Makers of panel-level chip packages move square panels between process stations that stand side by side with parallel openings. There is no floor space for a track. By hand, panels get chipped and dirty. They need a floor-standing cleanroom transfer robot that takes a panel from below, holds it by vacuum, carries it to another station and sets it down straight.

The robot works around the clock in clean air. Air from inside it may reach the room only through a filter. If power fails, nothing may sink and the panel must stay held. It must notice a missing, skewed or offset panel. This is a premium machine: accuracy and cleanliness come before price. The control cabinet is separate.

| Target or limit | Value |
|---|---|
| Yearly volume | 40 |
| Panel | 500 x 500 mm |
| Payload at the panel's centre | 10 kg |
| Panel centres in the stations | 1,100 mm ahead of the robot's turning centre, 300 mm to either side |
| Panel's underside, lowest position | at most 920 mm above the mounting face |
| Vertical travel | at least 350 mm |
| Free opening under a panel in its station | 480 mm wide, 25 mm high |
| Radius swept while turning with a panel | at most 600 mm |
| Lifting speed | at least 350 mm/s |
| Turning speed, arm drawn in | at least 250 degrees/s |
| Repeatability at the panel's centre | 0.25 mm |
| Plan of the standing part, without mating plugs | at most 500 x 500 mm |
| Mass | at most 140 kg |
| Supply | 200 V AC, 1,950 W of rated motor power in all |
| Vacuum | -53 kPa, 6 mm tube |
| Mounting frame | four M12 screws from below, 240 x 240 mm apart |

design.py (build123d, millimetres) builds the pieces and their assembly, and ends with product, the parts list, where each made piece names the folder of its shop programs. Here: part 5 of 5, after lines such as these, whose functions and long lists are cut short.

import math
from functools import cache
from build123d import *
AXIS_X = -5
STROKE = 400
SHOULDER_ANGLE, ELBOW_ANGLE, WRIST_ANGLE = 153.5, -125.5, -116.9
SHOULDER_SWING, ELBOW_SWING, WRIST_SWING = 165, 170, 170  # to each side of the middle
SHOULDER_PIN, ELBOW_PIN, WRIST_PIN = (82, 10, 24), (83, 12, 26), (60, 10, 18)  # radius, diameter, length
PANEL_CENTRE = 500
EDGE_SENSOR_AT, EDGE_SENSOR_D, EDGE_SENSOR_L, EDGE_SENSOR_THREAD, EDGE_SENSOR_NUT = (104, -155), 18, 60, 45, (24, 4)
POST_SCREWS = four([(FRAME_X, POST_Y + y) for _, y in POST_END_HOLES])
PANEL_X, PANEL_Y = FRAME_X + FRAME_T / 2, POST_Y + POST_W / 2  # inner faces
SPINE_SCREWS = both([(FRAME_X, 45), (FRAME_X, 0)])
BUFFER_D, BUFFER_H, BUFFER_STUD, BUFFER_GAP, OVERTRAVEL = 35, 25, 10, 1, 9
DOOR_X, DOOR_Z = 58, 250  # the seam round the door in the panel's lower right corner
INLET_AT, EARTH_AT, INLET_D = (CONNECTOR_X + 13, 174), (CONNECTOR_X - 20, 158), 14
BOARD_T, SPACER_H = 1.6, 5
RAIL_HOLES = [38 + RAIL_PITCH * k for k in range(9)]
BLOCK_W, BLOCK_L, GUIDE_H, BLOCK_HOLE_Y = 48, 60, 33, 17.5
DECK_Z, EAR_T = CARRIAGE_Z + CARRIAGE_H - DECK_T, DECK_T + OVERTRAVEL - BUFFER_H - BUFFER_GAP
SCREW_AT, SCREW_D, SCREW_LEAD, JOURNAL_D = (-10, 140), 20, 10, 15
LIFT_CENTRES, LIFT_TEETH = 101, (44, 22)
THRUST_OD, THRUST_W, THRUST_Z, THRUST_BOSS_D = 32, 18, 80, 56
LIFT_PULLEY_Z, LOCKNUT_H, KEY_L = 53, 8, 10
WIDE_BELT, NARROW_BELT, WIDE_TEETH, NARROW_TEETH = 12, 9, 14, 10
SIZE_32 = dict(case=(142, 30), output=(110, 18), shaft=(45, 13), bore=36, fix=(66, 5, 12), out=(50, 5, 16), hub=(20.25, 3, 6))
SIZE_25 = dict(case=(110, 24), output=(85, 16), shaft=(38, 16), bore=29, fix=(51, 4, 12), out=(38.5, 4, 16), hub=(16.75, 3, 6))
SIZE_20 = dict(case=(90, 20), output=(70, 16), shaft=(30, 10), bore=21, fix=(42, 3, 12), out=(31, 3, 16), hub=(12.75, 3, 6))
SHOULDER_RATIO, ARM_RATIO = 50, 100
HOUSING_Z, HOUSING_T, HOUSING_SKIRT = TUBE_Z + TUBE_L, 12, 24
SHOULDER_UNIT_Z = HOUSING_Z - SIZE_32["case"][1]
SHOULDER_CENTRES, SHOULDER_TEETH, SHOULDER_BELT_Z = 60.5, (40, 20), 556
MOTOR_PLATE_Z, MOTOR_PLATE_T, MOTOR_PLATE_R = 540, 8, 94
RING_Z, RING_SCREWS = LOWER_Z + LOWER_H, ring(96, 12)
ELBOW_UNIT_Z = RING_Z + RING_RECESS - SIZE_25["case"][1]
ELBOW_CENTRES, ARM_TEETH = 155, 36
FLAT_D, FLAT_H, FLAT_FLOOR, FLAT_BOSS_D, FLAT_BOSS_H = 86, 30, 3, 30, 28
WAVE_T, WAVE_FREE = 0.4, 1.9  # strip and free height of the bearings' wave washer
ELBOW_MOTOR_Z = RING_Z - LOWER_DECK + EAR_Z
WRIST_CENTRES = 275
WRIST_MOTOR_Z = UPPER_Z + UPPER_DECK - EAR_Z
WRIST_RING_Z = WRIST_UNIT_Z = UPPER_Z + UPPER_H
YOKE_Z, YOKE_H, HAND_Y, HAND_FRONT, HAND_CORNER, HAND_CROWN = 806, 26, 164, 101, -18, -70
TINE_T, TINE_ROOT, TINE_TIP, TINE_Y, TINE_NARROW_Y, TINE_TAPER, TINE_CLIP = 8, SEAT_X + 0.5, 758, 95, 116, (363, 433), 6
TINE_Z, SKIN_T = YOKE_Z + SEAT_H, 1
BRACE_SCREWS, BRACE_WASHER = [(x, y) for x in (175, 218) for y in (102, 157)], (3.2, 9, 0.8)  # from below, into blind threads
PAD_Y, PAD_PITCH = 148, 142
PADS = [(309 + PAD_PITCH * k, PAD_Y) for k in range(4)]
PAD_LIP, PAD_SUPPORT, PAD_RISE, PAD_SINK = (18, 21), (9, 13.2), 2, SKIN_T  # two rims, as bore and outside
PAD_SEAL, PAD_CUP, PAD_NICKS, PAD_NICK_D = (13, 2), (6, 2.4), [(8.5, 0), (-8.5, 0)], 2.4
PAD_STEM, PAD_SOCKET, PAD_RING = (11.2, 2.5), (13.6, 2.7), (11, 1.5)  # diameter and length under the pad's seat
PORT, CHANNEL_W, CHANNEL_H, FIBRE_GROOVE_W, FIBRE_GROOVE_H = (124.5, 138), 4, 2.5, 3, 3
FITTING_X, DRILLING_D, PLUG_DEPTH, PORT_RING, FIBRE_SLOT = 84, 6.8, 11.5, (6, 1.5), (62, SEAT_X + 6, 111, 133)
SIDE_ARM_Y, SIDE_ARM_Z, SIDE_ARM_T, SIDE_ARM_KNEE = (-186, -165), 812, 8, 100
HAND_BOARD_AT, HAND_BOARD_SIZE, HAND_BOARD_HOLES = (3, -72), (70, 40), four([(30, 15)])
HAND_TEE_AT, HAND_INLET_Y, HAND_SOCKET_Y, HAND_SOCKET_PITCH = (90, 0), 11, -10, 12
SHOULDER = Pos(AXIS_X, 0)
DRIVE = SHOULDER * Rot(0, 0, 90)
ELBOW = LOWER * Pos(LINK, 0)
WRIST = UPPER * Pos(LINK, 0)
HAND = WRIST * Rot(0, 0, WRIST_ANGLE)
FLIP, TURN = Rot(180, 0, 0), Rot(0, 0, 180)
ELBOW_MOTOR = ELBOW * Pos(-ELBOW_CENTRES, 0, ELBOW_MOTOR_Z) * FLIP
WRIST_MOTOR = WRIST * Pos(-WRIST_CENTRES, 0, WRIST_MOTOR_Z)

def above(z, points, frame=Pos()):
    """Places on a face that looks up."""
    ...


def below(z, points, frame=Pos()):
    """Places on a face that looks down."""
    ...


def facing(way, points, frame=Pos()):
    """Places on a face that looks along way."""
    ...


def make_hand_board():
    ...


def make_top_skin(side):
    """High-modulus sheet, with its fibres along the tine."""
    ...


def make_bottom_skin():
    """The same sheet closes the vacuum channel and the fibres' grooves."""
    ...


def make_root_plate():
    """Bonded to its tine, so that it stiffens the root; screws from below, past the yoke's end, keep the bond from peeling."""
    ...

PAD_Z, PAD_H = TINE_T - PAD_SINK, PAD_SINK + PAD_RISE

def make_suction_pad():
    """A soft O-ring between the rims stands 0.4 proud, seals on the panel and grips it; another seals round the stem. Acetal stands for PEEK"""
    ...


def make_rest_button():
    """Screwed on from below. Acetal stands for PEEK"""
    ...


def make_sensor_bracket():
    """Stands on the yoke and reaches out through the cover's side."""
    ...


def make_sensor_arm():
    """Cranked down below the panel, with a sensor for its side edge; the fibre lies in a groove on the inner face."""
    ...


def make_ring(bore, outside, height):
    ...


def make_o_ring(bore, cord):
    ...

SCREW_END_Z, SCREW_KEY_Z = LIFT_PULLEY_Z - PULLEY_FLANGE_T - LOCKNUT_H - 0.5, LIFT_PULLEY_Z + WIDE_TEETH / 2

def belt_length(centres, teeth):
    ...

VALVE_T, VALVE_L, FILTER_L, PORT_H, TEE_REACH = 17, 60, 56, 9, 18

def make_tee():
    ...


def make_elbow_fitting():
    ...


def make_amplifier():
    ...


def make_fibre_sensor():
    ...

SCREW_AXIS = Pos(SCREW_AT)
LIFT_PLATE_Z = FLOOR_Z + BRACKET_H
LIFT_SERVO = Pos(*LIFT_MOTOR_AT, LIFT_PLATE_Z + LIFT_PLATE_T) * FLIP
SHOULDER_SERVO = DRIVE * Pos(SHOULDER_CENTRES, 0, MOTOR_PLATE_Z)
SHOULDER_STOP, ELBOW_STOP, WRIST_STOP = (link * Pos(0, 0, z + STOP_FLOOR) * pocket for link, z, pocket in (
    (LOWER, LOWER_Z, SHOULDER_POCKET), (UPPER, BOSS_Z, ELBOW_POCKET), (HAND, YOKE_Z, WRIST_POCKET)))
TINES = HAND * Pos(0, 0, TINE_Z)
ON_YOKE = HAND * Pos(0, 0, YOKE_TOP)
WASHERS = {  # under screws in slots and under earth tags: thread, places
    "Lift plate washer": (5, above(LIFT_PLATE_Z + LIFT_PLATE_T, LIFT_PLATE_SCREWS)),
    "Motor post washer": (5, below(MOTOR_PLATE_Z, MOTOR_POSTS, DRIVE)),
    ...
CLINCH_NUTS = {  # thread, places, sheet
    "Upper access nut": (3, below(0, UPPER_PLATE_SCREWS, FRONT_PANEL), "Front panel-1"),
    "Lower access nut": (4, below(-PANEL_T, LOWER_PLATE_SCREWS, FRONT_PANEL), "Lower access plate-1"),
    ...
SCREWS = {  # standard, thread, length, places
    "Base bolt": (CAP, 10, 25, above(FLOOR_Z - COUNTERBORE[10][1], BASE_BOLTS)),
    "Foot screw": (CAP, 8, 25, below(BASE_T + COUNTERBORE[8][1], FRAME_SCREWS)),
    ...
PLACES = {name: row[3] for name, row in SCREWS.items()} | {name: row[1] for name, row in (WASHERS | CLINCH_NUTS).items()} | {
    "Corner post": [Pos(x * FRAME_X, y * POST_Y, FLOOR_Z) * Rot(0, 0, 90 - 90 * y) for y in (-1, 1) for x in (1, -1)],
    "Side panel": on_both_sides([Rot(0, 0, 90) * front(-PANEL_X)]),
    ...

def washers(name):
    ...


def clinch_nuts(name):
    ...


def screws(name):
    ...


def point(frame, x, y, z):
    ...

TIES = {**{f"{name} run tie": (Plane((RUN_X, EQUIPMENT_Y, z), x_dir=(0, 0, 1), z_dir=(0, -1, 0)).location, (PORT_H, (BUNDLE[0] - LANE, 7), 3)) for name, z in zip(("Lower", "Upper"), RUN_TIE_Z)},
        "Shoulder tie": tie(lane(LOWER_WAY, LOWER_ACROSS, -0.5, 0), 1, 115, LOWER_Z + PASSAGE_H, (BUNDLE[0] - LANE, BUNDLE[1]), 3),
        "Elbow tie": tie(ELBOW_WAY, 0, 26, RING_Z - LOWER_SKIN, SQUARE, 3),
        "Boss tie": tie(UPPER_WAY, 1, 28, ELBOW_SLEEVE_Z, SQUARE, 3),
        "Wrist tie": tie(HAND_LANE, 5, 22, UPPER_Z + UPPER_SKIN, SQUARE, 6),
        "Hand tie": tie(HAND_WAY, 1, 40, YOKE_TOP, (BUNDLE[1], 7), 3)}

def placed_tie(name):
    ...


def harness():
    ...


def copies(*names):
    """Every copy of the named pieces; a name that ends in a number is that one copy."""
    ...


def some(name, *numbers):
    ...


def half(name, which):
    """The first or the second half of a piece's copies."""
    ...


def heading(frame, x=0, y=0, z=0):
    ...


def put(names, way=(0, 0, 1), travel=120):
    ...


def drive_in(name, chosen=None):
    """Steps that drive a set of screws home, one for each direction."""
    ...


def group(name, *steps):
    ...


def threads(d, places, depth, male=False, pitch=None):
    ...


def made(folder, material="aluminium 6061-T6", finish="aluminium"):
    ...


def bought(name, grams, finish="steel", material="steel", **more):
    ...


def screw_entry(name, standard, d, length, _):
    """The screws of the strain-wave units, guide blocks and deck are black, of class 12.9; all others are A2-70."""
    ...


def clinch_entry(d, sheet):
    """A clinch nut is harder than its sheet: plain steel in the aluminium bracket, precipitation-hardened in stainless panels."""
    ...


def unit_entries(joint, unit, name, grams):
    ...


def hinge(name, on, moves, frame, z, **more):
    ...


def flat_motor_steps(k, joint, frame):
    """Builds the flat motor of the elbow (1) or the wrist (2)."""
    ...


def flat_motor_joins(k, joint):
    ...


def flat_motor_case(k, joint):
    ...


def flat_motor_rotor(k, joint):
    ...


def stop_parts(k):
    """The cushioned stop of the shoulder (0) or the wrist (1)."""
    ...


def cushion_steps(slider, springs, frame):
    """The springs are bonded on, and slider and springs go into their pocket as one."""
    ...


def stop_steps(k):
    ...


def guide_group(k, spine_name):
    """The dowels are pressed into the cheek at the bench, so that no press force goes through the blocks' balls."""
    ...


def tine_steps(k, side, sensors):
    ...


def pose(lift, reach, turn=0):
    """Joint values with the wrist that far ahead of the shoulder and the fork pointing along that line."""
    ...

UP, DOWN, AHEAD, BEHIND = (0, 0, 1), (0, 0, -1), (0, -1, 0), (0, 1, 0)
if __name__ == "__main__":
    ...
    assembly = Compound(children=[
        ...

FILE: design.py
        TINES * make_top_skin(1),  # Right top skin-1
        TINES * Pos(0, 0, SKIN_T) * FLIP * make_bottom_skin(),  # Bottom skin-1
        TINES * make_bottom_skin(),  # Bottom skin-2
        *[at * make_root_plate() for at in PLACES["Root plate"]],  # Root plate
        *[at * make_ring(*BRACE_WASHER) for at in PLACES["Brace washer"]],  # Brace washer
        *[at * make_o_ring(*PAD_RING) for at in PLACES["Pad ring"]],  # Pad ring
        *[at * make_suction_pad() for at in PLACES["Suction pad"]],  # Suction pad
        *[at * make_o_ring(*PAD_SEAL) for at in PLACES["Pad seal"]],  # Pad seal
        *[at * make_rest_button() for at in PLACES["Rest button"]],  # Rest button
        *[at * make_fibre_sensor() for at in PLACES["Fibre sensor"]],  # Fibre sensor
        ON_YOKE * make_sensor_bracket(),  # Sensor bracket-1
        HAND * Pos(0, 0, SIDE_ARM_Z) * make_sensor_arm(),  # Sensor arm-1
        *[at * make_amplifier() for at in PLACES["Amplifier"]],  # Amplifier
        *[at * make_ring(3.2, 6, SPACER_H) for at in PLACES["Hand spacer"]],  # Hand spacer
        ON_YOKE * Pos(*HAND_BOARD_AT, SPACER_H) * make_hand_board(),  # Hand board-1
        ON_YOKE * Pos(HAND_TEE_AT) * make_tee(),  # Tee-2
        *[at * make_elbow_fitting() for at in PLACES["Elbow fitting"]],  # Elbow fitting

        placed_tie("Lower run tie"),  # Lower run tie-1
        placed_tie("Upper run tie"),  # Upper run tie-1
        placed_tie("Shoulder tie"),  # Shoulder tie-1
        placed_tie("Elbow tie"),  # Elbow tie-1
        placed_tie("Boss tie"),  # Boss tie-1
        placed_tie("Wrist tie"),  # Wrist tie-1
        placed_tie("Hand tie"),  # Hand tie-1
        *washers("Lift plate washer"),  # Lift plate washer
        *washers("Motor post washer"),  # Motor post washer
        *washers("Elbow motor washer"),  # Elbow motor washer
        *washers("Wrist motor washer"),  # Wrist motor washer
        *washers("Frame earth washer"),  # Frame earth washer
        *washers("Hand earth washer"),  # Hand earth washer
        *clinch_nuts("Upper access nut"),  # Upper access nut
        *clinch_nuts("Lower access nut"),  # Lower access nut
        *clinch_nuts("Connector plate nut"),  # Connector plate nut
        *clinch_nuts("Fan nut"),  # Fan nut
        *clinch_nuts("Air filter nut"),  # Air filter nut
        *clinch_nuts("Chain nut"),  # Chain nut
        *clinch_nuts("Receptacle nut"),  # Receptacle nut
        *screws("Base bolt"),  # Base bolt
        *screws("Foot screw"),  # Foot screw
        *screws("Buffer post screw"),  # Buffer post screw
        *screws("Flange screw"),  # Flange screw
        *screws("Rail screw"),  # Rail screw
        *screws("Front panel screw"),  # Front panel screw
        *screws("Rear panel screw"),  # Rear panel screw
        *screws("Side panel screw"),  # Side panel screw
        *screws("Upper access screw"),  # Upper access screw
        *screws("Lower access screw"),  # Lower access screw
        *screws("Connector plate screw"),  # Connector plate screw
        *screws("Fan screw"),  # Fan screw
        *screws("Air filter screw"),  # Air filter screw
        *screws("Receptacle screw"),  # Receptacle screw
        *screws("Earth screw"),  # Earth screw
        *screws("Frame earth screw"),  # Frame earth screw
        *screws("Equipment plate screw"),  # Equipment plate screw
        *screws("Display screw"),  # Display screw
        *screws("Chain screw"),  # Chain screw
        *screws("Junction board screw"),  # Junction board screw
        *screws("Equipment screw"),  # Equipment screw
        *screws("Valve screw"),  # Valve screw
        *screws("Lift bracket screw"),  # Lift bracket screw
        *screws("Bearing cap screw"),  # Bearing cap screw
        *screws("Lift plate screw"),  # Lift plate screw
        *screws("Lift motor screw"),  # Lift motor screw
        *screws("Lift set screw"),  # Lift set screw
        *screws("Block screw"),  # Block screw
        *screws("Deck screw"),  # Deck screw
        *screws("Web screw"),  # Web screw
        *screws("Moving bracket screw"),  # Moving bracket screw
        *screws("Ball nut screw"),  # Ball nut screw
        *screws("Tube screw"),  # Tube screw
        *screws("Housing screw"),  # Housing screw
        *screws("Shoulder unit screw"),  # Shoulder unit screw
        *screws("Motor post screw"),  # Motor post screw
        *screws("Shoulder motor screw"),  # Shoulder motor screw
        *screws("Shoulder set screw"),  # Shoulder set screw
        *screws("Shoulder pulley screw"),  # Shoulder pulley screw
        *screws("Shoulder output screw"),  # Shoulder output screw
        *screws("Shoulder sleeve screw"),  # Shoulder sleeve screw
        *screws("Stop cover screw"),  # Stop cover screw
        *screws("Shoulder lid screw"),  # Shoulder lid screw
        *screws("Bottom cover screw"),  # Bottom cover screw
        *screws("Elbow ring screw"),  # Elbow ring screw
        *screws("Elbow unit screw"),  # Elbow unit screw
        *screws("Elbow motor screw"),  # Elbow motor screw
        *screws("Encoder screw"),  # Encoder screw
        *screws("Rotor screw"),  # Rotor screw
        *screws("Guard screw"),  # Guard screw
        *screws("Elbow pulley screw"),  # Elbow pulley screw
        *screws("Elbow output screw"),  # Elbow output screw
        *screws("Elbow sleeve screw"),  # Elbow sleeve screw
        *screws("Boss screw"),  # Boss screw
        *screws("Upper lid screw"),  # Upper lid screw
        *screws("Wrist motor screw"),  # Wrist motor screw
        *screws("Wrist ring screw"),  # Wrist ring screw
        *screws("Wrist unit screw"),  # Wrist unit screw
        *screws("Wrist pulley screw"),  # Wrist pulley screw
        *screws("Wrist output screw"),  # Wrist output screw
        *screws("Wrist sleeve screw"),  # Wrist sleeve screw
        *screws("Hand earth screw"),  # Hand earth screw
        *screws("Cover post screw"),  # Cover post screw
        *screws("Cover top screw"),  # Cover top screw
        *screws("Cover wall screw"),  # Cover wall screw
        *screws("Root screw"),  # Root screw
        *screws("Brace screw"),  # Brace screw
        *screws("Drilling plug"),  # Drilling plug
        *screws("Pad screw"),  # Pad screw
        *screws("Button screw"),  # Button screw
        *screws("Sensor screw"),  # Sensor screw
        *screws("Sensor bracket screw"),  # Sensor bracket screw
        *screws("Sensor arm screw"),  # Sensor arm screw
        *screws("Hand board screw"),  # Hand board screw
        *screws("Hand equipment screw"),  # Hand equipment screw
    ])

    STAINLESS, SHEET = dict(material="stainless steel 304", finish="stainless steel"), dict(material="aluminium 5052-H32")
    PEEK, SLEEVE = dict(material="acetal (POM)", finish="#e3d5b8 plastic"), dict(material="acetal (POM)", finish="white plastic")
    GUIDE, BALL_SCREW = "linear guide size 25, 556 long, tapped from below, with two short blocks, each with a 6 F7 pin hole", "ball screw 20 x 10, 563 long, with flange nut and machined ends"
    LIFT_SERVO_NAME = "AC servo motor 200 V 750 W 2.39 N m, 80 mm flange, with 24 V brake and multi-turn absolute encoder"
    SHOULDER_SERVO_NAME = "AC servo motor 200 V 600 W 1.91 N m, 6000 rpm at most, 60 mm flange, with multi-turn absolute encoder"
    ELBOW_KIT, WRIST_KIT = "frameless AC servo motor kit 76 x 20, 200 V 400 W 1.27 N m", "frameless AC servo motor kit 76 x 15, 200 V 200 W 0.64 N m"
    ENCODER, SWITCH = "multi-turn absolute ring encoder kit 48 mm, 20 bit with battery-backed 16-bit turn counter, 5 V", "digital vacuum switch 30 mm, 24 V, with panel adapter"
    THRUST = "angular-contact ball bearing pair 7002 DF, 15 x 32 x 18"
    BELTS = {"Lift": (LIFT_CENTRES, LIFT_TEETH, WIDE_BELT), "Shoulder": (SHOULDER_CENTRES, SHOULDER_TEETH, WIDE_BELT),
             "Elbow": (ELBOW_CENTRES, (ARM_TEETH, ARM_TEETH), NARROW_BELT), "Wrist": (WRIST_CENTRES, (ARM_TEETH, ARM_TEETH), NARROW_BELT)}
    ORIGIN = [(0, 0)]
    POST_FEET, SPINE_FEET = copies("Foot screw")[:len(POST_SCREWS)], copies("Foot screw")[len(POST_SCREWS):]
    RIGHT_FEET, LEFT_FEET = SPINE_FEET[:-len(SPINE_SCREWS)], SPINE_FEET[-len(SPINE_SCREWS):]
    SKIN = bought("high-modulus carbon-fibre sheet 1 mm, 300 GPa, cut to size", 60, "#1d2028 plastic", "carbon fibre")
    URETHANE = dict(finish="#c9862b plastic", material="rubber")

    product = {
        "name": "Four-axis cleanroom panel transfer robot",
        "yearly": 40,
        "pieces": {
            **{name: made(name.lower().replace(" ", "_")) for name in (
                "Sub plate", "Base plate", "Top flange", "Corner post", "Buffer post", "Lift bracket", "Bearing cap", "Screw pulley", "Lift motor plate", "Lift motor pulley",
                "Carriage cheek", "Carriage web", "Carriage deck", "Lift tube", "Shoulder housing", "Shoulder pulley", "Motor post", "Shoulder motor plate", "Shoulder motor pulley",
                "Lower link", "Elbow ring", "Elbow pulley", "Flat motor housing", "Rotor pulley", "Elbow boss", "Upper link", "Wrist ring", "Wrist pulley",
                "Yoke", "Wrist cover", "Cover post", "Root plate", "Sensor bracket", "Sensor arm")},
            **{name: made(name.lower().replace(" ", "_"), **STAINLESS) for name in (
                "Front panel", "Rear panel", "Side panel", "Upper access plate", "Access frame", "Lower access plate", "Connector plate", "Display bracket",
                "Screw spacer", "Rotor spindle", "Bearing spacer", "Stop cover")},
            **{name: made(name.lower().replace(" ", "_"), **SHEET) for name in (
                "Equipment plate", "Moving harness bracket", "Pulley guard", "Shoulder lid", "Bottom cover", "Upper lid")},
            **{name: made(name.lower().replace(" ", "_"), **SLEEVE) for name in ("Shoulder sleeve", "Elbow sleeve", "Wrist sleeve")},
            **{name: made(name.lower().replace(" ", "_"), **PEEK) for name in ("Suction pad", "Rest button")},
            **{name: made(name.lower().replace(" ", "_"), "mild steel S235", "nickel") for name in ("Right spine", "Left spine")},  # steel, so that they grow with their rails
            "Left tine": made("left_tine", "aluminium 7075-T6", "#1d2028 anodised"),
            "Right tine": made("right_tine", "aluminium 7075-T6", "#1d2028 anodised"),
            **{name: made(name.lower().replace(" ", "_"), "alloy steel 42CrMo4", "nickel") for name in ("Stop slider", "Elbow slider")},
            "Blank window": made("blank_window", "acrylic", "black plastic"),
            "Junction board": made("junction_board", "FR4", "green plastic"),
            "Hand board": made("hand_board", "FR4", "green plastic"),

            "Guide rail": bought(GUIDE, 1495, threads=threads(6, facing((1, 0, 0), [(0, 0, z) for z in RAIL_HOLES]), 11)),
            "Guide block": bought(GUIDE, 230, threads=threads(6, facing((-1, 0, 0), [(-GUIDE_H, side * BLOCK_HOLE_Y, 0) for side in (1, -1)]), 10)),
            "Ball screw": bought(BALL_SCREW, 1250, threads=threads(JOURNAL_D, below(SCREW_END_Z, ORIGIN), 10.5, True, 1)),
            "Ball nut": bought(BALL_SCREW, 360),
            "Locknut": bought("self-locking shaft nut M15 x 1", 18, threads=threads(JOURNAL_D, below(0, ORIGIN), LOCKNUT_H, pitch=1)),
            "Thrust bearing outer": bought(THRUST, 42), "Thrust bearing inner": bought(THRUST, 22),
            "Top bearing outer": {"bought": "BEARING 6001"}, "Top bearing inner": {"bought": "BEARING 6001"},
            "Spindle bearing outer": {"bought": "BEARING 6901"}, "Spindle bearing inner": {"bought": "BEARING 6901"},
            "Lift motor": bought(LIFT_SERVO_NAME, 2300, "black paint", "aluminium"), "Lift rotor": bought(LIFT_SERVO_NAME, 800),
            "Shoulder motor": bought(SHOULDER_SERVO_NAME, 1150, "black paint", "aluminium"), "Shoulder rotor": bought(SHOULDER_SERVO_NAME, 450),
            "Elbow stator": bought(ELBOW_KIT, 330, "copper"), "Elbow magnets": bought(ELBOW_KIT, 100),
            "Wrist stator": bought(WRIST_KIT, 245, "copper"), "Wrist magnets": bought(WRIST_KIT, 72),
            "Encoder head": bought(ENCODER, 9, "green plastic", "FR4"), "Encoder scale": bought(ENCODER, 5),
            "Cable bush": bought("barbed nylon cable bush for a 6.5 mm hole, 5.3 bore", 0.1, "black plastic", "PA6"),
            "Rotor shim": bought("ground spacer ring 12 x 14.5 x 5", 2), "Rotor washer": bought("wide washer ISO 7093 M5", 1.4),
            "Wave washer": bought(f"three-wave bearing preload washer for a 24 mm bore, {WAVE_T} strip, {WAVE_FREE} free, 40 N at 1.3", 0.3, material="spring steel", flexible=True),
            "Circlip": bought("circlip DIN 472 24 x 1.2", 1.4, "blackened steel", "spring steel", flexible=True),
            **{f"{name} pulley flange": bought(f"steel flange for a {teeth}-tooth 5GT pulley", grams, "zinc steel") for name, teeth, grams in (
                ("Lift", LIFT_TEETH[1], 6), ("Shoulder", SHOULDER_TEETH[0], 12), ("Arm", ARM_TEETH, 11))},
            **unit_entries("Shoulder", SIZE_32, "strain wave reducer size 32, 50:1, hollow unit with cross-roller bearing and seals", 3100),
            **unit_entries("Elbow", SIZE_25, "strain wave reducer size 25, 100:1, hollow unit with cross-roller bearing and seals", 1440),
            **unit_entries("Wrist", SIZE_20, "strain wave reducer size 20, 100:1, hollow unit with cross-roller bearing and seals", 900),
            **{f"{joint} belt": bought(f"toothed belt {belt_length(centres, teeth)}-5GT-{width}", round(belt_length(centres, teeth) * width / 250), "black rubber", "rubber") for joint, (centres, teeth, width) in BELTS.items()},
            "Screw key": bought("parallel key DIN 6885 A 5 x 5 x 10", 2), "Lift key": bought("parallel key DIN 6885 A 6 x 6 x 20", 5), "Shoulder key": bought("parallel key DIN 6885 A 5 x 5 x 20", 4),
            **{f"{name} dowel": {"bought": "ISO2338 6x20"} for name in ("Spine", "Bracket", "Flange", "Block", "Deck", "Boss")}, "Tine dowel": {"bought": "ISO2338 4x12"},
            **{f"{joint} stop pin": bought(f"hardened dowel pin ISO 8734 {d} x {length}", round(d * d * length / 160)) for joint, (_, d, length) in (
                ("Shoulder", SHOULDER_PIN), ("Elbow", ELBOW_PIN), ("Wrist", WRIST_PIN))},
            "Stop spring": bought("urethane spring 20 x 50, 95 Shore A", 18, **URETHANE), "Elbow stop spring": bought("urethane spring 16 x 63, 95 Shore A", 14, **URETHANE),
            **{name: {"bought": "ISO7089 M5"} if d == 5 else bought("toothed lock washer 4.3 x 9", 0.3, "stainless steel", "stainless steel") for name, (d, _) in WASHERS.items()},
            **{name: clinch_entry(d, sheet) for name, (d, _, sheet) in CLINCH_NUTS.items()},
            **{name: bought(f"cable tie on a bonded stand-off, {rise:.0f} high", 2, "white plastic", "PA6") for name, (_, (rise, _, _)) in TIES.items()},
            "Chain end": bought("cable chain 17 x 38 inside, radius 48, twelve links of 30.5, with two end links and strain reliefs", 110, "black plastic", "PA6"),
            "Arm connector": bought("keyed latching connector pairs, 4-pole 250 V 8.5 A and twice 6-pole, and a 6 mm push-in union, in a bonded holder", 20, "black plastic", "PA6"),
            "Guard spacer": bought("aluminium spacer 4.3 x 8 x 40", 4, "aluminium", "aluminium"),
            "Motor connector": bought("keyed latching connector pairs, 4-pole 250 V 8.5 A and 6-pole, in a bonded holder", 8, "black plastic", "PA6"),
            **{name: bought("urethane buffer 35 x 25, 90 Shore A, with M8 stud", 45, **URETHANE, threads=threads(8, above(0, ORIGIN), BUFFER_STUD, True)) for name in ("Lower buffer", "Upper buffer")},
            "Left top skin": SKIN, "Right top skin": SKIN, "Bottom skin": SKIN,
            "Pad seal": bought("O-ring 13 x 2, conductive silicone 40 Shore A", 0.2, "black rubber", "silicone"),
            "Brace washer": bought("wide washer ISO 7093 M3", 0.3, "stainless steel", "stainless steel"),
            "Port ring": {"bought": "ORING 6x1.5"}, "Pad ring": {"bought": "ORING 11x1.5"},
            "Power receptacle": bought("round flange receptacle MIL-DTL-5015 28-16, 20 pins of 13 A, keyed", 70, "#5a5f48 paint", "aluminium"),
            "Signal receptacle": bought("round flange receptacle MIL-DTL-5015 28-21, 37 pins, keyed", 75, "#5a5f48 paint", "aluminium"),
            "Vacuum inlet": bought("push-in bulkhead union 6 mm, M14 x 1", 22, material="brass", threads=threads(INLET_D, above(0, ORIGIN), 16, True, 1)),
            "Inlet nut": bought("bulkhead nut M14 x 1", 4, material="brass", threads=threads(INLET_D, below(0, ORIGIN), 4, pitch=1)),
            "Fan": bought("fan 92 x 38, 24 V 20 W, 75 m3/h at 250 Pa, with stall signal", 250, "black plastic", "PBT"),
            "Air filter": bought("HEPA filter cartridge H13, 110 x 250 x 40, with gasket", 320, "light grey plastic", "ABS"),
            "Earth nut": {"bought": "ISO4032 M4"},
            "Edge sensor": bought("laser sensor M18 x 1 with background suppression, 24 V, range 300 mm, spot 2 mm, response 2 ms", 60, "stainless steel", "stainless steel",
                                  threads=threads(EDGE_SENSOR_D, above(0, ORIGIN), EDGE_SENSOR_THREAD, True, 1)),
            "Edge sensor nut": bought("sensor nut M18 x 1", 8, "stainless steel", "stainless steel", threads=threads(EDGE_SENSOR_D, below(0, ORIGIN), EDGE_SENSOR_NUT[1], pitch=1)),
            "Vacuum switch": bought(SWITCH, 40, "light grey plastic", "PBT"), "Switch screen": bought(SWITCH, 1, "#15201a plastic", "PC"),
            "Switch clip": bought("panel clip for a 30 mm switch", 3, "black plastic", "POM"),
            "Encoder battery": bought("encoder back-up battery box 3.6 V with lead", 32, "black plastic", "ABS"),
            "Vacuum valve": bought("3-port latching solenoid valve for vacuum, 24 V 1 W, 6 mm ports", 60, "light grey plastic", "PBT"),
            "Vacuum filter": bought("in-line vacuum filter 0.1 um, 6 mm ports, with holder", 22, "white plastic", "PC"),

            "Tee": bought("push-in union tee 6 mm with mounting foot", 9, "light grey plastic", "PBT"),
            "Elbow fitting": bought("push-in elbow 6 mm, M5 with gasket", 5, "light grey plastic", "brass", threads=threads(5, above(0, ORIGIN), 4, True)),
            "Amplifier": bought("fibre sensor amplifier 24 V 1 W with mounting foot", 24, "black plastic", "PC"),
            "Fibre sensor": bought("flat reflective fibre head 19 x 10 x 4", 2, "black plastic", "ABS"),
            **{name: bought("nylon spacer 3.2 x 6 x 5", 0.1, "white plastic", "PA6") for name in ("Junction spacer", "Hand spacer")},
            **{name: screw_entry(name, *row) for name, row in SCREWS.items()},
        },
        "bodies": {
            "frame": copies("Sub plate", "Base plate"),
            "ball screw": copies("Ball screw", "Thrust bearing inner", "Top bearing inner", "Screw spacer", "Screw key", "Screw pulley", "Locknut"),
            "lift rotor": copies("Lift rotor", "Lift key", "Lift motor pulley", "Lift pulley flange", "Lift set screw"),
            "carriage": copies("Guide block", "Carriage cheek", "Block screw", "Block dowel", "Carriage web", "Web screw", "Carriage deck", "Deck screw", "Deck dowel", "Ball nut", "Ball nut screw", "Moving harness bracket",
                               "Moving bracket screw", "Chain nut", "Chain end-2", *half("Chain screw", 1), "Lift tube", "Tube screw", "Shoulder housing", "Shoulder stop pin", "Housing screw",
                               "Shoulder unit case", "Shoulder unit screw", "Motor post", "Motor post washer", "Motor post screw", "Shoulder motor plate", "Shoulder motor", "Shoulder motor screw", "Shoulder belt"),
            "shoulder rotor": copies("Shoulder rotor", "Shoulder key", "Shoulder motor pulley", "Shoulder set screw"),
            "shoulder input": copies("Shoulder wave generator", "Shoulder pulley", "Shoulder pulley flange", "Shoulder pulley screw"),
            "lower link": copies("Lower link", "Shoulder unit output", "Shoulder output screw", "Shoulder sleeve", "Shoulder sleeve screw", *stop_parts(0), "Shoulder lid", "Shoulder lid screw", "Bottom cover",
                                 "Bottom cover screw", "Elbow ring", "Elbow stop pin", "Elbow ring screw", "Elbow unit case", "Elbow unit screw", "Pulley guard", "Guard spacer", "Guard screw",
                                 "Arm connector", "Shoulder tie", "Elbow tie") + flat_motor_case(1, "Elbow"),
            "elbow rotor": flat_motor_rotor(1, "Elbow"),
            "elbow input": copies("Elbow wave generator", "Elbow pulley", "Elbow pulley screw"),
            "upper link": copies("Upper link", "Elbow boss", "Elbow unit output", "Elbow output screw", "Elbow sleeve", "Elbow sleeve screw", "Elbow slider", "Elbow stop spring", "Boss dowel", "Boss screw", "Upper lid", "Upper lid screw",
                                 "Wrist ring", "Wrist stop pin", "Wrist ring screw", "Wrist unit case", "Wrist unit screw", "Boss tie", "Wrist tie") + flat_motor_case(2, "Wrist"),
            "wrist rotor": flat_motor_rotor(2, "Wrist"),
            "wrist input": copies("Wrist wave generator", "Wrist pulley", "Arm pulley flange-3", "Wrist pulley screw"),
            "hand": copies("Yoke", "Wrist unit output", "Wrist output screw", "Wrist sleeve", "Wrist sleeve screw", *stop_parts(1), "Wrist cover", "Cover post", "Cover post screw", "Cover top screw", "Cover wall screw",
                           "Tine dowel", "Port ring", "Drilling plug", "Left tine", "Right tine", "Left top skin", "Right top skin", "Bottom skin-1", "Bottom skin-2", "Root plate", "Root screw", "Brace washer", "Brace screw",
                           "Pad ring", "Suction pad", "Pad seal", "Pad screw", "Rest button", "Button screw", "Fibre sensor", "Sensor screw", "Sensor bracket", "Sensor bracket screw", "Sensor arm", "Sensor arm screw", "Amplifier",
                           "Hand spacer", "Hand board", "Hand board screw", "Tee-2", "Hand equipment screw", "Elbow fitting", "Hand tie", "Hand earth washer", "Hand earth screw"),
        },
        "joins": [
            *([c, "Base plate-1", "press"] for c in copies("Spine dowel", "Bracket dowel")),
            *([c, "Top flange-1", "press"] for c in copies("Flange dowel")),
            ["Edge sensor-1", "Top flange-1", "glue"], ["Edge sensor nut-1", "Edge sensor-1", "glue"],  # thread-locker
            *([c, f"Carriage cheek-{k + 1}", "press"] for k in (0, 1) for c in half("Block dowel", k)),
            *([c, "Carriage deck-1", "press"] for c in copies("Deck dowel")),
            ["Top bearing inner-1", "Ball screw-1", "press"],
            ["Thrust bearing outer-1", "Lift bracket-1", "press"], ["Thrust bearing inner-1", "Ball screw-1", "press"],
            ["Screw key-1", "Ball screw-1", "press"], ["Lift key-1", "Lift rotor-1", "press"], ["Shoulder key-1", "Shoulder rotor-1", "press"],
            ["Switch screen-1", "Vacuum switch-1", "glue"],  # the screen comes fitted in its switch
            ["Switch clip-1", "Vacuum switch-1", "clamp"], ["Blank window-1", "Display bracket-1", "glue"],
            *([c, sheet, "press"] for name, (_, _, sheet) in CLINCH_NUTS.items() for c in copies(name)),
            ["Lower access plate-1", "Access frame-1", "weld"],
            *([c, "Equipment plate-1", "glue"] for c in copies("Lower run tie", "Upper run tie")), ["Hand tie-1", "Yoke-1", "glue"], ["Boss tie-1", "Elbow boss-1", "glue"],
            *([c, "Lower link-1", "glue"] for c in copies("Shoulder tie", "Elbow tie", "Arm connector", "Motor connector-1")),
            *([c, "Upper link-1", "glue"] for c in copies("Wrist tie", "Motor connector-2")),
            # every screw of the drives and the arm is set with thread-locker; only those that spin or seal are listed
            ["Lift set screw-1", "Lift motor pulley-1", "glue"], ["Shoulder set screw-1", "Shoulder motor pulley-1", "glue"],
            *([c, f"{joint} wave generator-1", "glue"] for joint in ("Shoulder", "Elbow", "Wrist") for c in copies(f"{joint} pulley screw")),
            *([c, "Yoke-1", "glue"] for c in copies("Drilling plug")),
            *([c, "Shoulder housing-1", "press"] for c in copies("Shoulder stop pin")),
            ["Elbow stop pin-1", "Elbow ring-1", "press"], ["Wrist stop pin-1", "Wrist ring-1", "press"], ["Boss dowel-1", "Elbow boss-1", "press"],
            ["Lift pulley flange-1", "Lift motor pulley-1", "glue"], ["Shoulder pulley flange-1", "Shoulder pulley-1", "glue"], ["Arm pulley flange-3", "Wrist pulley-1", "glue"],
            *([c, f"Stop slider-{k + 1}", "glue"] for k in (0, 1) for c in half("Stop spring", k)), *([c, "Elbow slider-1", "glue"] for c in copies("Elbow stop spring")),
            *flat_motor_joins(1, "Elbow"), *flat_motor_joins(2, "Wrist"),
            *([c, "Yoke-1", "press"] for c in copies("Tine dowel")),
            *(join for k, side in ((1, "Left"), (2, "Right")) for join in (
                [f"{side} top skin-1", f"{side} tine-1", "glue"], [f"Bottom skin-{k}", f"{side} tine-1", "glue"], [f"Root plate-{k}", f"{side} top skin-1", "glue"])),
            *([seal, pad, "press"] for seal, pad in zip(copies("Pad seal"), copies("Suction pad"))),
        ],
        "joints": [  # the ranges of elbow and wrist are those that the reach asks for
            {"name": "lift", "type": "slide", "on": "frame", "moves": "carriage", "at": [AXIS_X, 0, DECK_Z], "axis": [0, 0, 1], "range": [0, STROKE]},
            hinge("ball screw", "frame", "ball screw", SCREW_AXIS, THRUST_Z),
            hinge("lift rotor", "frame", "lift rotor", LIFT_SERVO, LIFT_PLATE_Z),
            hinge("shoulder", "carriage", "lower link", SHOULDER, HOUSING_Z, range=[180 + side * SHOULDER_SWING - SHOULDER_ANGLE for side in (-1, 1)]),
            hinge("shoulder input", "carriage", "shoulder input", SHOULDER, SHOULDER_UNIT_Z),
            hinge("shoulder rotor", "carriage", "shoulder rotor", SHOULDER_SERVO, MOTOR_PLATE_Z),
            hinge("elbow", "lower link", "upper link", ELBOW, RING_Z, range=[-180 + side * ELBOW_SWING - ELBOW_ANGLE for side in (-1, 1)]),
            hinge("elbow input", "lower link", "elbow input", ELBOW, ELBOW_UNIT_Z),
            hinge("elbow rotor", "lower link", "elbow rotor", ELBOW_MOTOR, ELBOW_MOTOR_Z - FLAT_H / 2),
            hinge("wrist", "upper link", "hand", WRIST, YOKE_Z, range=[side * WRIST_SWING - WRIST_ANGLE for side in (-1, 1)]),
            hinge("wrist input", "upper link", "wrist input", WRIST, WRIST_UNIT_Z),
            hinge("wrist rotor", "upper link", "wrist rotor", WRIST_MOTOR, WRIST_MOTOR_Z + FLAT_H / 2),
        ],
        "couples": [
            {"follows": "ball screw", "drive": "lift", "ratio": -360 / SCREW_LEAD, "between": ["Ball screw-1", "Ball nut-1"], "unit": True},
            {"follows": "lift rotor", "drive": "ball screw", "between": ["Lift motor pulley-1", "Screw pulley-1"], "belt": "Lift belt-1"},
            *({"follows": f"{joint.lower()} input", "drive": joint.lower(), "ratio": -ratio, "between": [f"{joint} wave generator-1", f"{joint} unit output-1"], "unit": True}
              for joint, ratio in (("Shoulder", SHOULDER_RATIO), ("Elbow", ARM_RATIO), ("Wrist", ARM_RATIO))),
            *({"follows": f"{joint.lower()} rotor", "drive": f"{joint.lower()} input", "between": [pulley, f"{joint} pulley-1"], "belt": f"{joint} belt-1"}
              for joint, pulley in (("Shoulder", "Shoulder motor pulley-1"), ("Elbow", "Rotor pulley-1"), ("Wrist", "Rotor pulley-2"))),
        ],
        # The rotary joints are rated by their strain-wave units, which bear less than motor and gearing give.
        "drives": [
            {"joint": "lift", "by": ["Lift motor-1", "Lift rotor-1"], "rated": 2400, "peak": 4000, "speed": 415, "brake": True},
            {"joint": "shoulder", "by": ["Shoulder motor-1", "Shoulder rotor-1"], "rated": 76, "peak": 216, "speed": 330, "brake": False},
            {"joint": "elbow", "by": ["Elbow stator-1", "Elbow magnets-1"], "rated": 67, "peak": 157, "speed": 300, "brake": False},
            {"joint": "wrist", "by": ["Wrist stator-1", "Wrist magnets-1"], "rated": 40, "peak": 82, "speed": 300, "brake": False},
        ],
        # The tool point is the panel's centre, midway between the tines that carry it.
        "tools": [{"on": "Right tine-1", "at": list(point(TINES, PANEL_CENTRE, 0, TINE_T + PAD_RISE)), "payload_kg": 10}],
        "carries": [{"on": copies("Suction pad"), "newtons": 98}],
        # The fan draws 75 m3/h out through the filter, more than the 53 that the sinking tube displaces: air always flows inward at the gaps, and takes the motors' heat along.
        # Supply rails, all from the controller's cabinet, whose two-channel stop circuit cuts the amplifiers and the brake's 24 V, and shorts the windings to brake the arm:
        #   200 V three-phase from four servo amplifiers, at the power receptacle: lift 4.4 A (13 A peak), shoulder 4.5 A (13 A), elbow 2.5 A (8 A), wrist 1.6 A (5 A),
        #     each guarded by its amplifier's overload trip and fed through its own black cable with earth core;
        #     the lift's also carries the brake's 24 V 0.4 A. The earth pin is wired to the stud on the connector plate, and from there to the frame.
        #   5 V 0.2 A and serial data for each of the four encoders, at the signal receptacle, each through its own grey cable.
        #   24 V 1 A at the signal receptacle, through the control cable to the junction board, where it is fused: valve 45 mA a coil (two outputs of the controller),
        #     vacuum switch 40 mA (one input), edge sensor 50 mA (one input), and through the hand cable and the hand board four fibre amplifiers of 40 mA (four inputs).
        #   24 V 0.9 A at the signal receptacle, fused in the cabinet, through its own leads to the fan, whose stall signal goes to one input.
        #   3.6 V from the encoder battery, through a fuse and a diode on the junction board and the control cable to the encoders' back-up pins.
        "cables": harness(),
        "order": group(
            "robot",
            put("Base plate"), put(copies("Spine dowel", "Buffer post")), drive_in("Buffer post screw"), put("Lower buffer"),
            guide_group(0, "Right spine"), put("@Right spine", UP, 60), drive_in("Foot screw", RIGHT_FEET),
            # with the lift raised and the harness unplugged in the lower link, eight screws free the shoulder drive from the tube
            group("shoulder drive", put("Shoulder housing"), put("Shoulder stop pin"), put(copies("Shoulder unit case", "Shoulder unit output", "Shoulder wave generator"), DOWN), drive_in("Shoulder unit screw"),
                  group("shoulder wheel", put("Shoulder pulley"), put("Shoulder pulley flange", DOWN)), put("@shoulder wheel", DOWN), drive_in("Shoulder pulley screw"), put("Motor post", DOWN),
                  group("shoulder servo", put(copies("Shoulder motor", "Shoulder rotor")), put("Shoulder key", heading(DRIVE, x=1), 40), put("Shoulder motor plate"), drive_in("Shoulder motor screw"),
                        put("Shoulder motor pulley"), drive_in("Shoulder set screw")),
                  put("@shoulder servo", DOWN), {"put": ["Shoulder belt-1"], "in_place": "wound"}, put("Motor post washer", DOWN), drive_in("Motor post screw")),
            group("tube", put("Carriage deck"), put(half("Deck dowel", 0), (1, 0, 0), 30), put(half("Deck dowel", 1), (-1, 0, 0), 30),
                  put("Lift tube"), drive_in("Tube screw"), put("@shoulder drive", UP, 260), drive_in("Housing screw")),
            # the left spine comes up to the finished carriage, and its feet are tightened where the carriage puts it
            {"put": ["@tube"], "path": [[-12, 0, 0], [0, 0, 500]]}, drive_in("Deck screw", half("Deck screw", 0)), guide_group(1, "Left spine"), put("@Left spine", (-1, 0, 0)), drive_in("Deck screw", half("Deck screw", 1)),
            put("Carriage web-1", AHEAD), put("Carriage web-2", BEHIND), drive_in("Web screw"), drive_in("Foot screw", LEFT_FEET),
            group("moving end", put("Moving harness bracket"), put("Chain nut", (1, 0, 0), 20), put("Chain end-2", (-1, 0, 0)), drive_in("Chain screw", half("Chain screw", 1))),
            put("@moving end", AHEAD), drive_in("Moving bracket screw"),
            group("lift bracket", put("Lift bracket"), put(copies("Thrust bearing outer", "Thrust bearing inner")), put("Bearing cap"), drive_in("Bearing cap screw")),
            put("Bracket dowel", UP, 30), {"put": ["@lift bracket"], "path": [[0, 0, 12], [0, 120, 0]]}, drive_in("Lift bracket screw"),
            group("screw", put(copies("Ball screw", "Ball nut")), put(copies("Top bearing outer", "Top bearing inner"))),
            put("@screw", UP, 600), drive_in("Ball nut screw"), put("Screw spacer", DOWN), put("Screw key", (1, 0, 0), 30), put("Screw pulley", DOWN), put("Locknut", DOWN),
            group("lift servo", put(copies("Lift motor", "Lift rotor")), put("Lift key", (1, 0, 0), 40), group("lift wheel", put("Lift motor pulley"), put("Lift pulley flange", DOWN)),
                  put("@lift wheel", DOWN), drive_in("Lift set screw"), put("Lift motor plate", DOWN), drive_in("Lift motor screw")),
            {"put": ["@lift servo"], "path": [[0, 0, 40], [0, 130, 0]]}, {"put": ["Lift belt-1"], "in_place": "wound"}, put("Lift plate washer"), drive_in("Lift plate screw"),
            group("equipment", put("Equipment plate"), put(copies("Junction spacer", "Encoder battery", "Vacuum valve", "Vacuum filter", "Tee-1", "Lower run tie", "Upper run tie"), AHEAD), put("Junction board", AHEAD),
                  drive_in("Junction board screw"), drive_in("Equipment screw"), drive_in("Valve screw"), put("Corner post-1", AHEAD), drive_in("Equipment plate screw"),
                  put("Display bracket", (-1, 0, 0)), drive_in("Display screw"), put("Blank window", BEHIND), put(copies("Vacuum switch", "Switch screen"), AHEAD), put("Switch clip", BEHIND)),
            group("harness post", put("Corner post-2"), put("Chain end-1", (1, 0, 0)), drive_in("Chain screw", half("Chain screw", 0))),
            put("@equipment", AHEAD), put("@harness post", AHEAD), put(some("Corner post", 3, 4), BEHIND), drive_in("Foot screw", POST_FEET), put("Frame earth washer", (1, 0, 0), 20), drive_in("Frame earth screw"),
            put("Sub plate", DOWN), drive_in("Base bolt"),
            group("flange", put("Top flange"), put(copies("Flange dowel", "Upper buffer", "Edge sensor"), DOWN), put("Edge sensor nut", DOWN)), put("@flange"), drive_in("Flange screw"),

            group("elbow unit", put("Elbow ring"), put("Elbow stop pin"), put(copies("Elbow unit case", "Elbow unit output", "Elbow wave generator"), DOWN), drive_in("Elbow unit screw"), put("Elbow pulley", DOWN), drive_in("Elbow pulley screw")),
            flat_motor_steps(1, "Elbow", ELBOW_MOTOR),
            group("lower arm", put("Lower link"), stop_steps(0), put("@elbow unit"), drive_in("Elbow ring screw"), put("@Elbow motor", DOWN),
                  {"put": ["Elbow belt-1"], "in_place": "wound"}, put("Elbow motor washer", DOWN), drive_in("Elbow motor screw"), put(copies("Motor connector-1", "Arm connector", "Shoulder tie", "Elbow tie"), DOWN),
                  put("Guard spacer", DOWN), put("Pulley guard", DOWN), drive_in("Guard screw"), put("Bottom cover", DOWN), drive_in("Bottom cover screw")),
            put("@lower arm"), drive_in("Shoulder output screw"), put("Shoulder sleeve", UP, 160), drive_in("Shoulder sleeve screw"), put("Shoulder lid"), drive_in("Shoulder lid screw"),

            group("boss", put("Elbow boss"), cushion_steps("Elbow slider-1", copies("Elbow stop spring"), ELBOW_STOP), put("Boss dowel")), put("@boss"), drive_in("Elbow output screw"), put("Elbow sleeve"), drive_in("Elbow sleeve screw"),
            put("Upper link"), drive_in("Boss screw"), put(copies("Motor connector-2", "Boss tie", "Wrist tie")), flat_motor_steps(2, "Wrist", WRIST_MOTOR), put("@Wrist motor"),
            group("wrist unit", put("Wrist ring"), put("Wrist stop pin"), put(copies("Wrist unit case", "Wrist unit output", "Wrist wave generator")), drive_in("Wrist unit screw"),
                  group("wrist wheel", put("Wrist pulley"), put("Arm pulley flange-3", DOWN)), put("@wrist wheel", DOWN), drive_in("Wrist pulley screw")),
            put("@wrist unit"), drive_in("Wrist ring screw"), {"put": ["Wrist belt-1"], "in_place": "wound"}, put("Wrist motor washer"), drive_in("Wrist motor screw"),
            put("Upper lid"), drive_in("Upper lid screw"),

            group("yoke", put("Yoke"), stop_steps(1), put("Tine dowel"), drive_in("Drilling plug"), put("Elbow fitting"), put("Cover post"), drive_in("Cover post screw")),
            put("@yoke"), drive_in("Wrist output screw"), put("Wrist sleeve"), drive_in("Wrist sleeve screw"), put("Hand earth washer"), drive_in("Hand earth screw"), put("Port ring"),
            tine_steps(0, "Left", (1, 2)), tine_steps(1, "Right", (3,)), drive_in("Root screw"),
            group("side sensor", put("Sensor arm"), put("Fibre sensor-4"), drive_in("Sensor screw", some("Sensor screw", 7, 8)), put("Sensor bracket"), drive_in("Sensor arm screw")),
            put("@side sensor"), drive_in("Sensor bracket screw"), put(copies("Amplifier", "Tee-2", "Hand spacer", "Hand tie")), put("Hand board"), drive_in("Hand board screw"), drive_in("Hand equipment screw"),
            put("Wrist cover"), drive_in("Cover top screw"), drive_in("Cover wall screw"),

            put("Side panel-1", (1, 0, 0)), put("Side panel-2", (-1, 0, 0)), drive_in("Side panel screw"),
            group("rear", put("Rear panel"), put(copies("Connector plate nut", "Air filter nut"), AHEAD), put("Fan nut", BEHIND), put("Fan", AHEAD), drive_in("Fan screw"),
                  put("Air filter", BEHIND), drive_in("Air filter screw")),
            put("@rear", BEHIND), drive_in("Rear panel screw"),
            group("connectors", put("Connector plate"), put("Receptacle nut", AHEAD), put(copies("Power receptacle", "Signal receptacle", "Vacuum inlet"), BEHIND),
                  drive_in("Receptacle screw"), drive_in("Earth screw"), put(copies("Inlet nut", "Earth nut"), AHEAD)),
            put("@connectors", BEHIND), drive_in("Connector plate screw"),
            group("front", put("Front panel"), put("Upper access nut", BEHIND)), put("@front", AHEAD), drive_in("Front panel screw"),
            group("door", put("Lower access plate"), put("Lower access nut", BEHIND), put("Access frame", AHEAD)),
            {"put": ["@door"], "turn": {"at": [DOOR_X, -PANEL_Y, 0], "axis": [0, 0, 1], "angle": -3}, "path": [[13, 0, 0], [0, -40, 0]]}, drive_in("Lower access screw"),
            put("Upper access plate", AHEAD), drive_in("Upper access screw"),
        )["steps"],
        "show": [{"move": pose(*at), "seconds": seconds} for at, seconds in (
            ((0, 780), 1.6), ((25, 780), 0.3), ((25, -370), 1.6), ((STROKE, -370, -90), 1.4), ((STROKE, 780, -90), 1.6), ((STROKE - 25, 780, -90), 0.3), ((STROKE - 25, -370, -90), 1.6))],
        "mounted": ["Sub plate-1"],
        "stands": False,
        "spec": {"grams": 120000, "volts": 200, "watts": 1950,
                 "flows": [{"of": "air", "bar": 0.53, "in": list(point(TINES, PADS[-1][0], side * PAD_Y, PAD_Z + PAD_H - 0.7)), "out": list(point(ON_YOKE, FITTING_X, side * (PORT[1] - 12), PORT_H)), "bore": 2}
                           for side in (1, -1)]},
    }
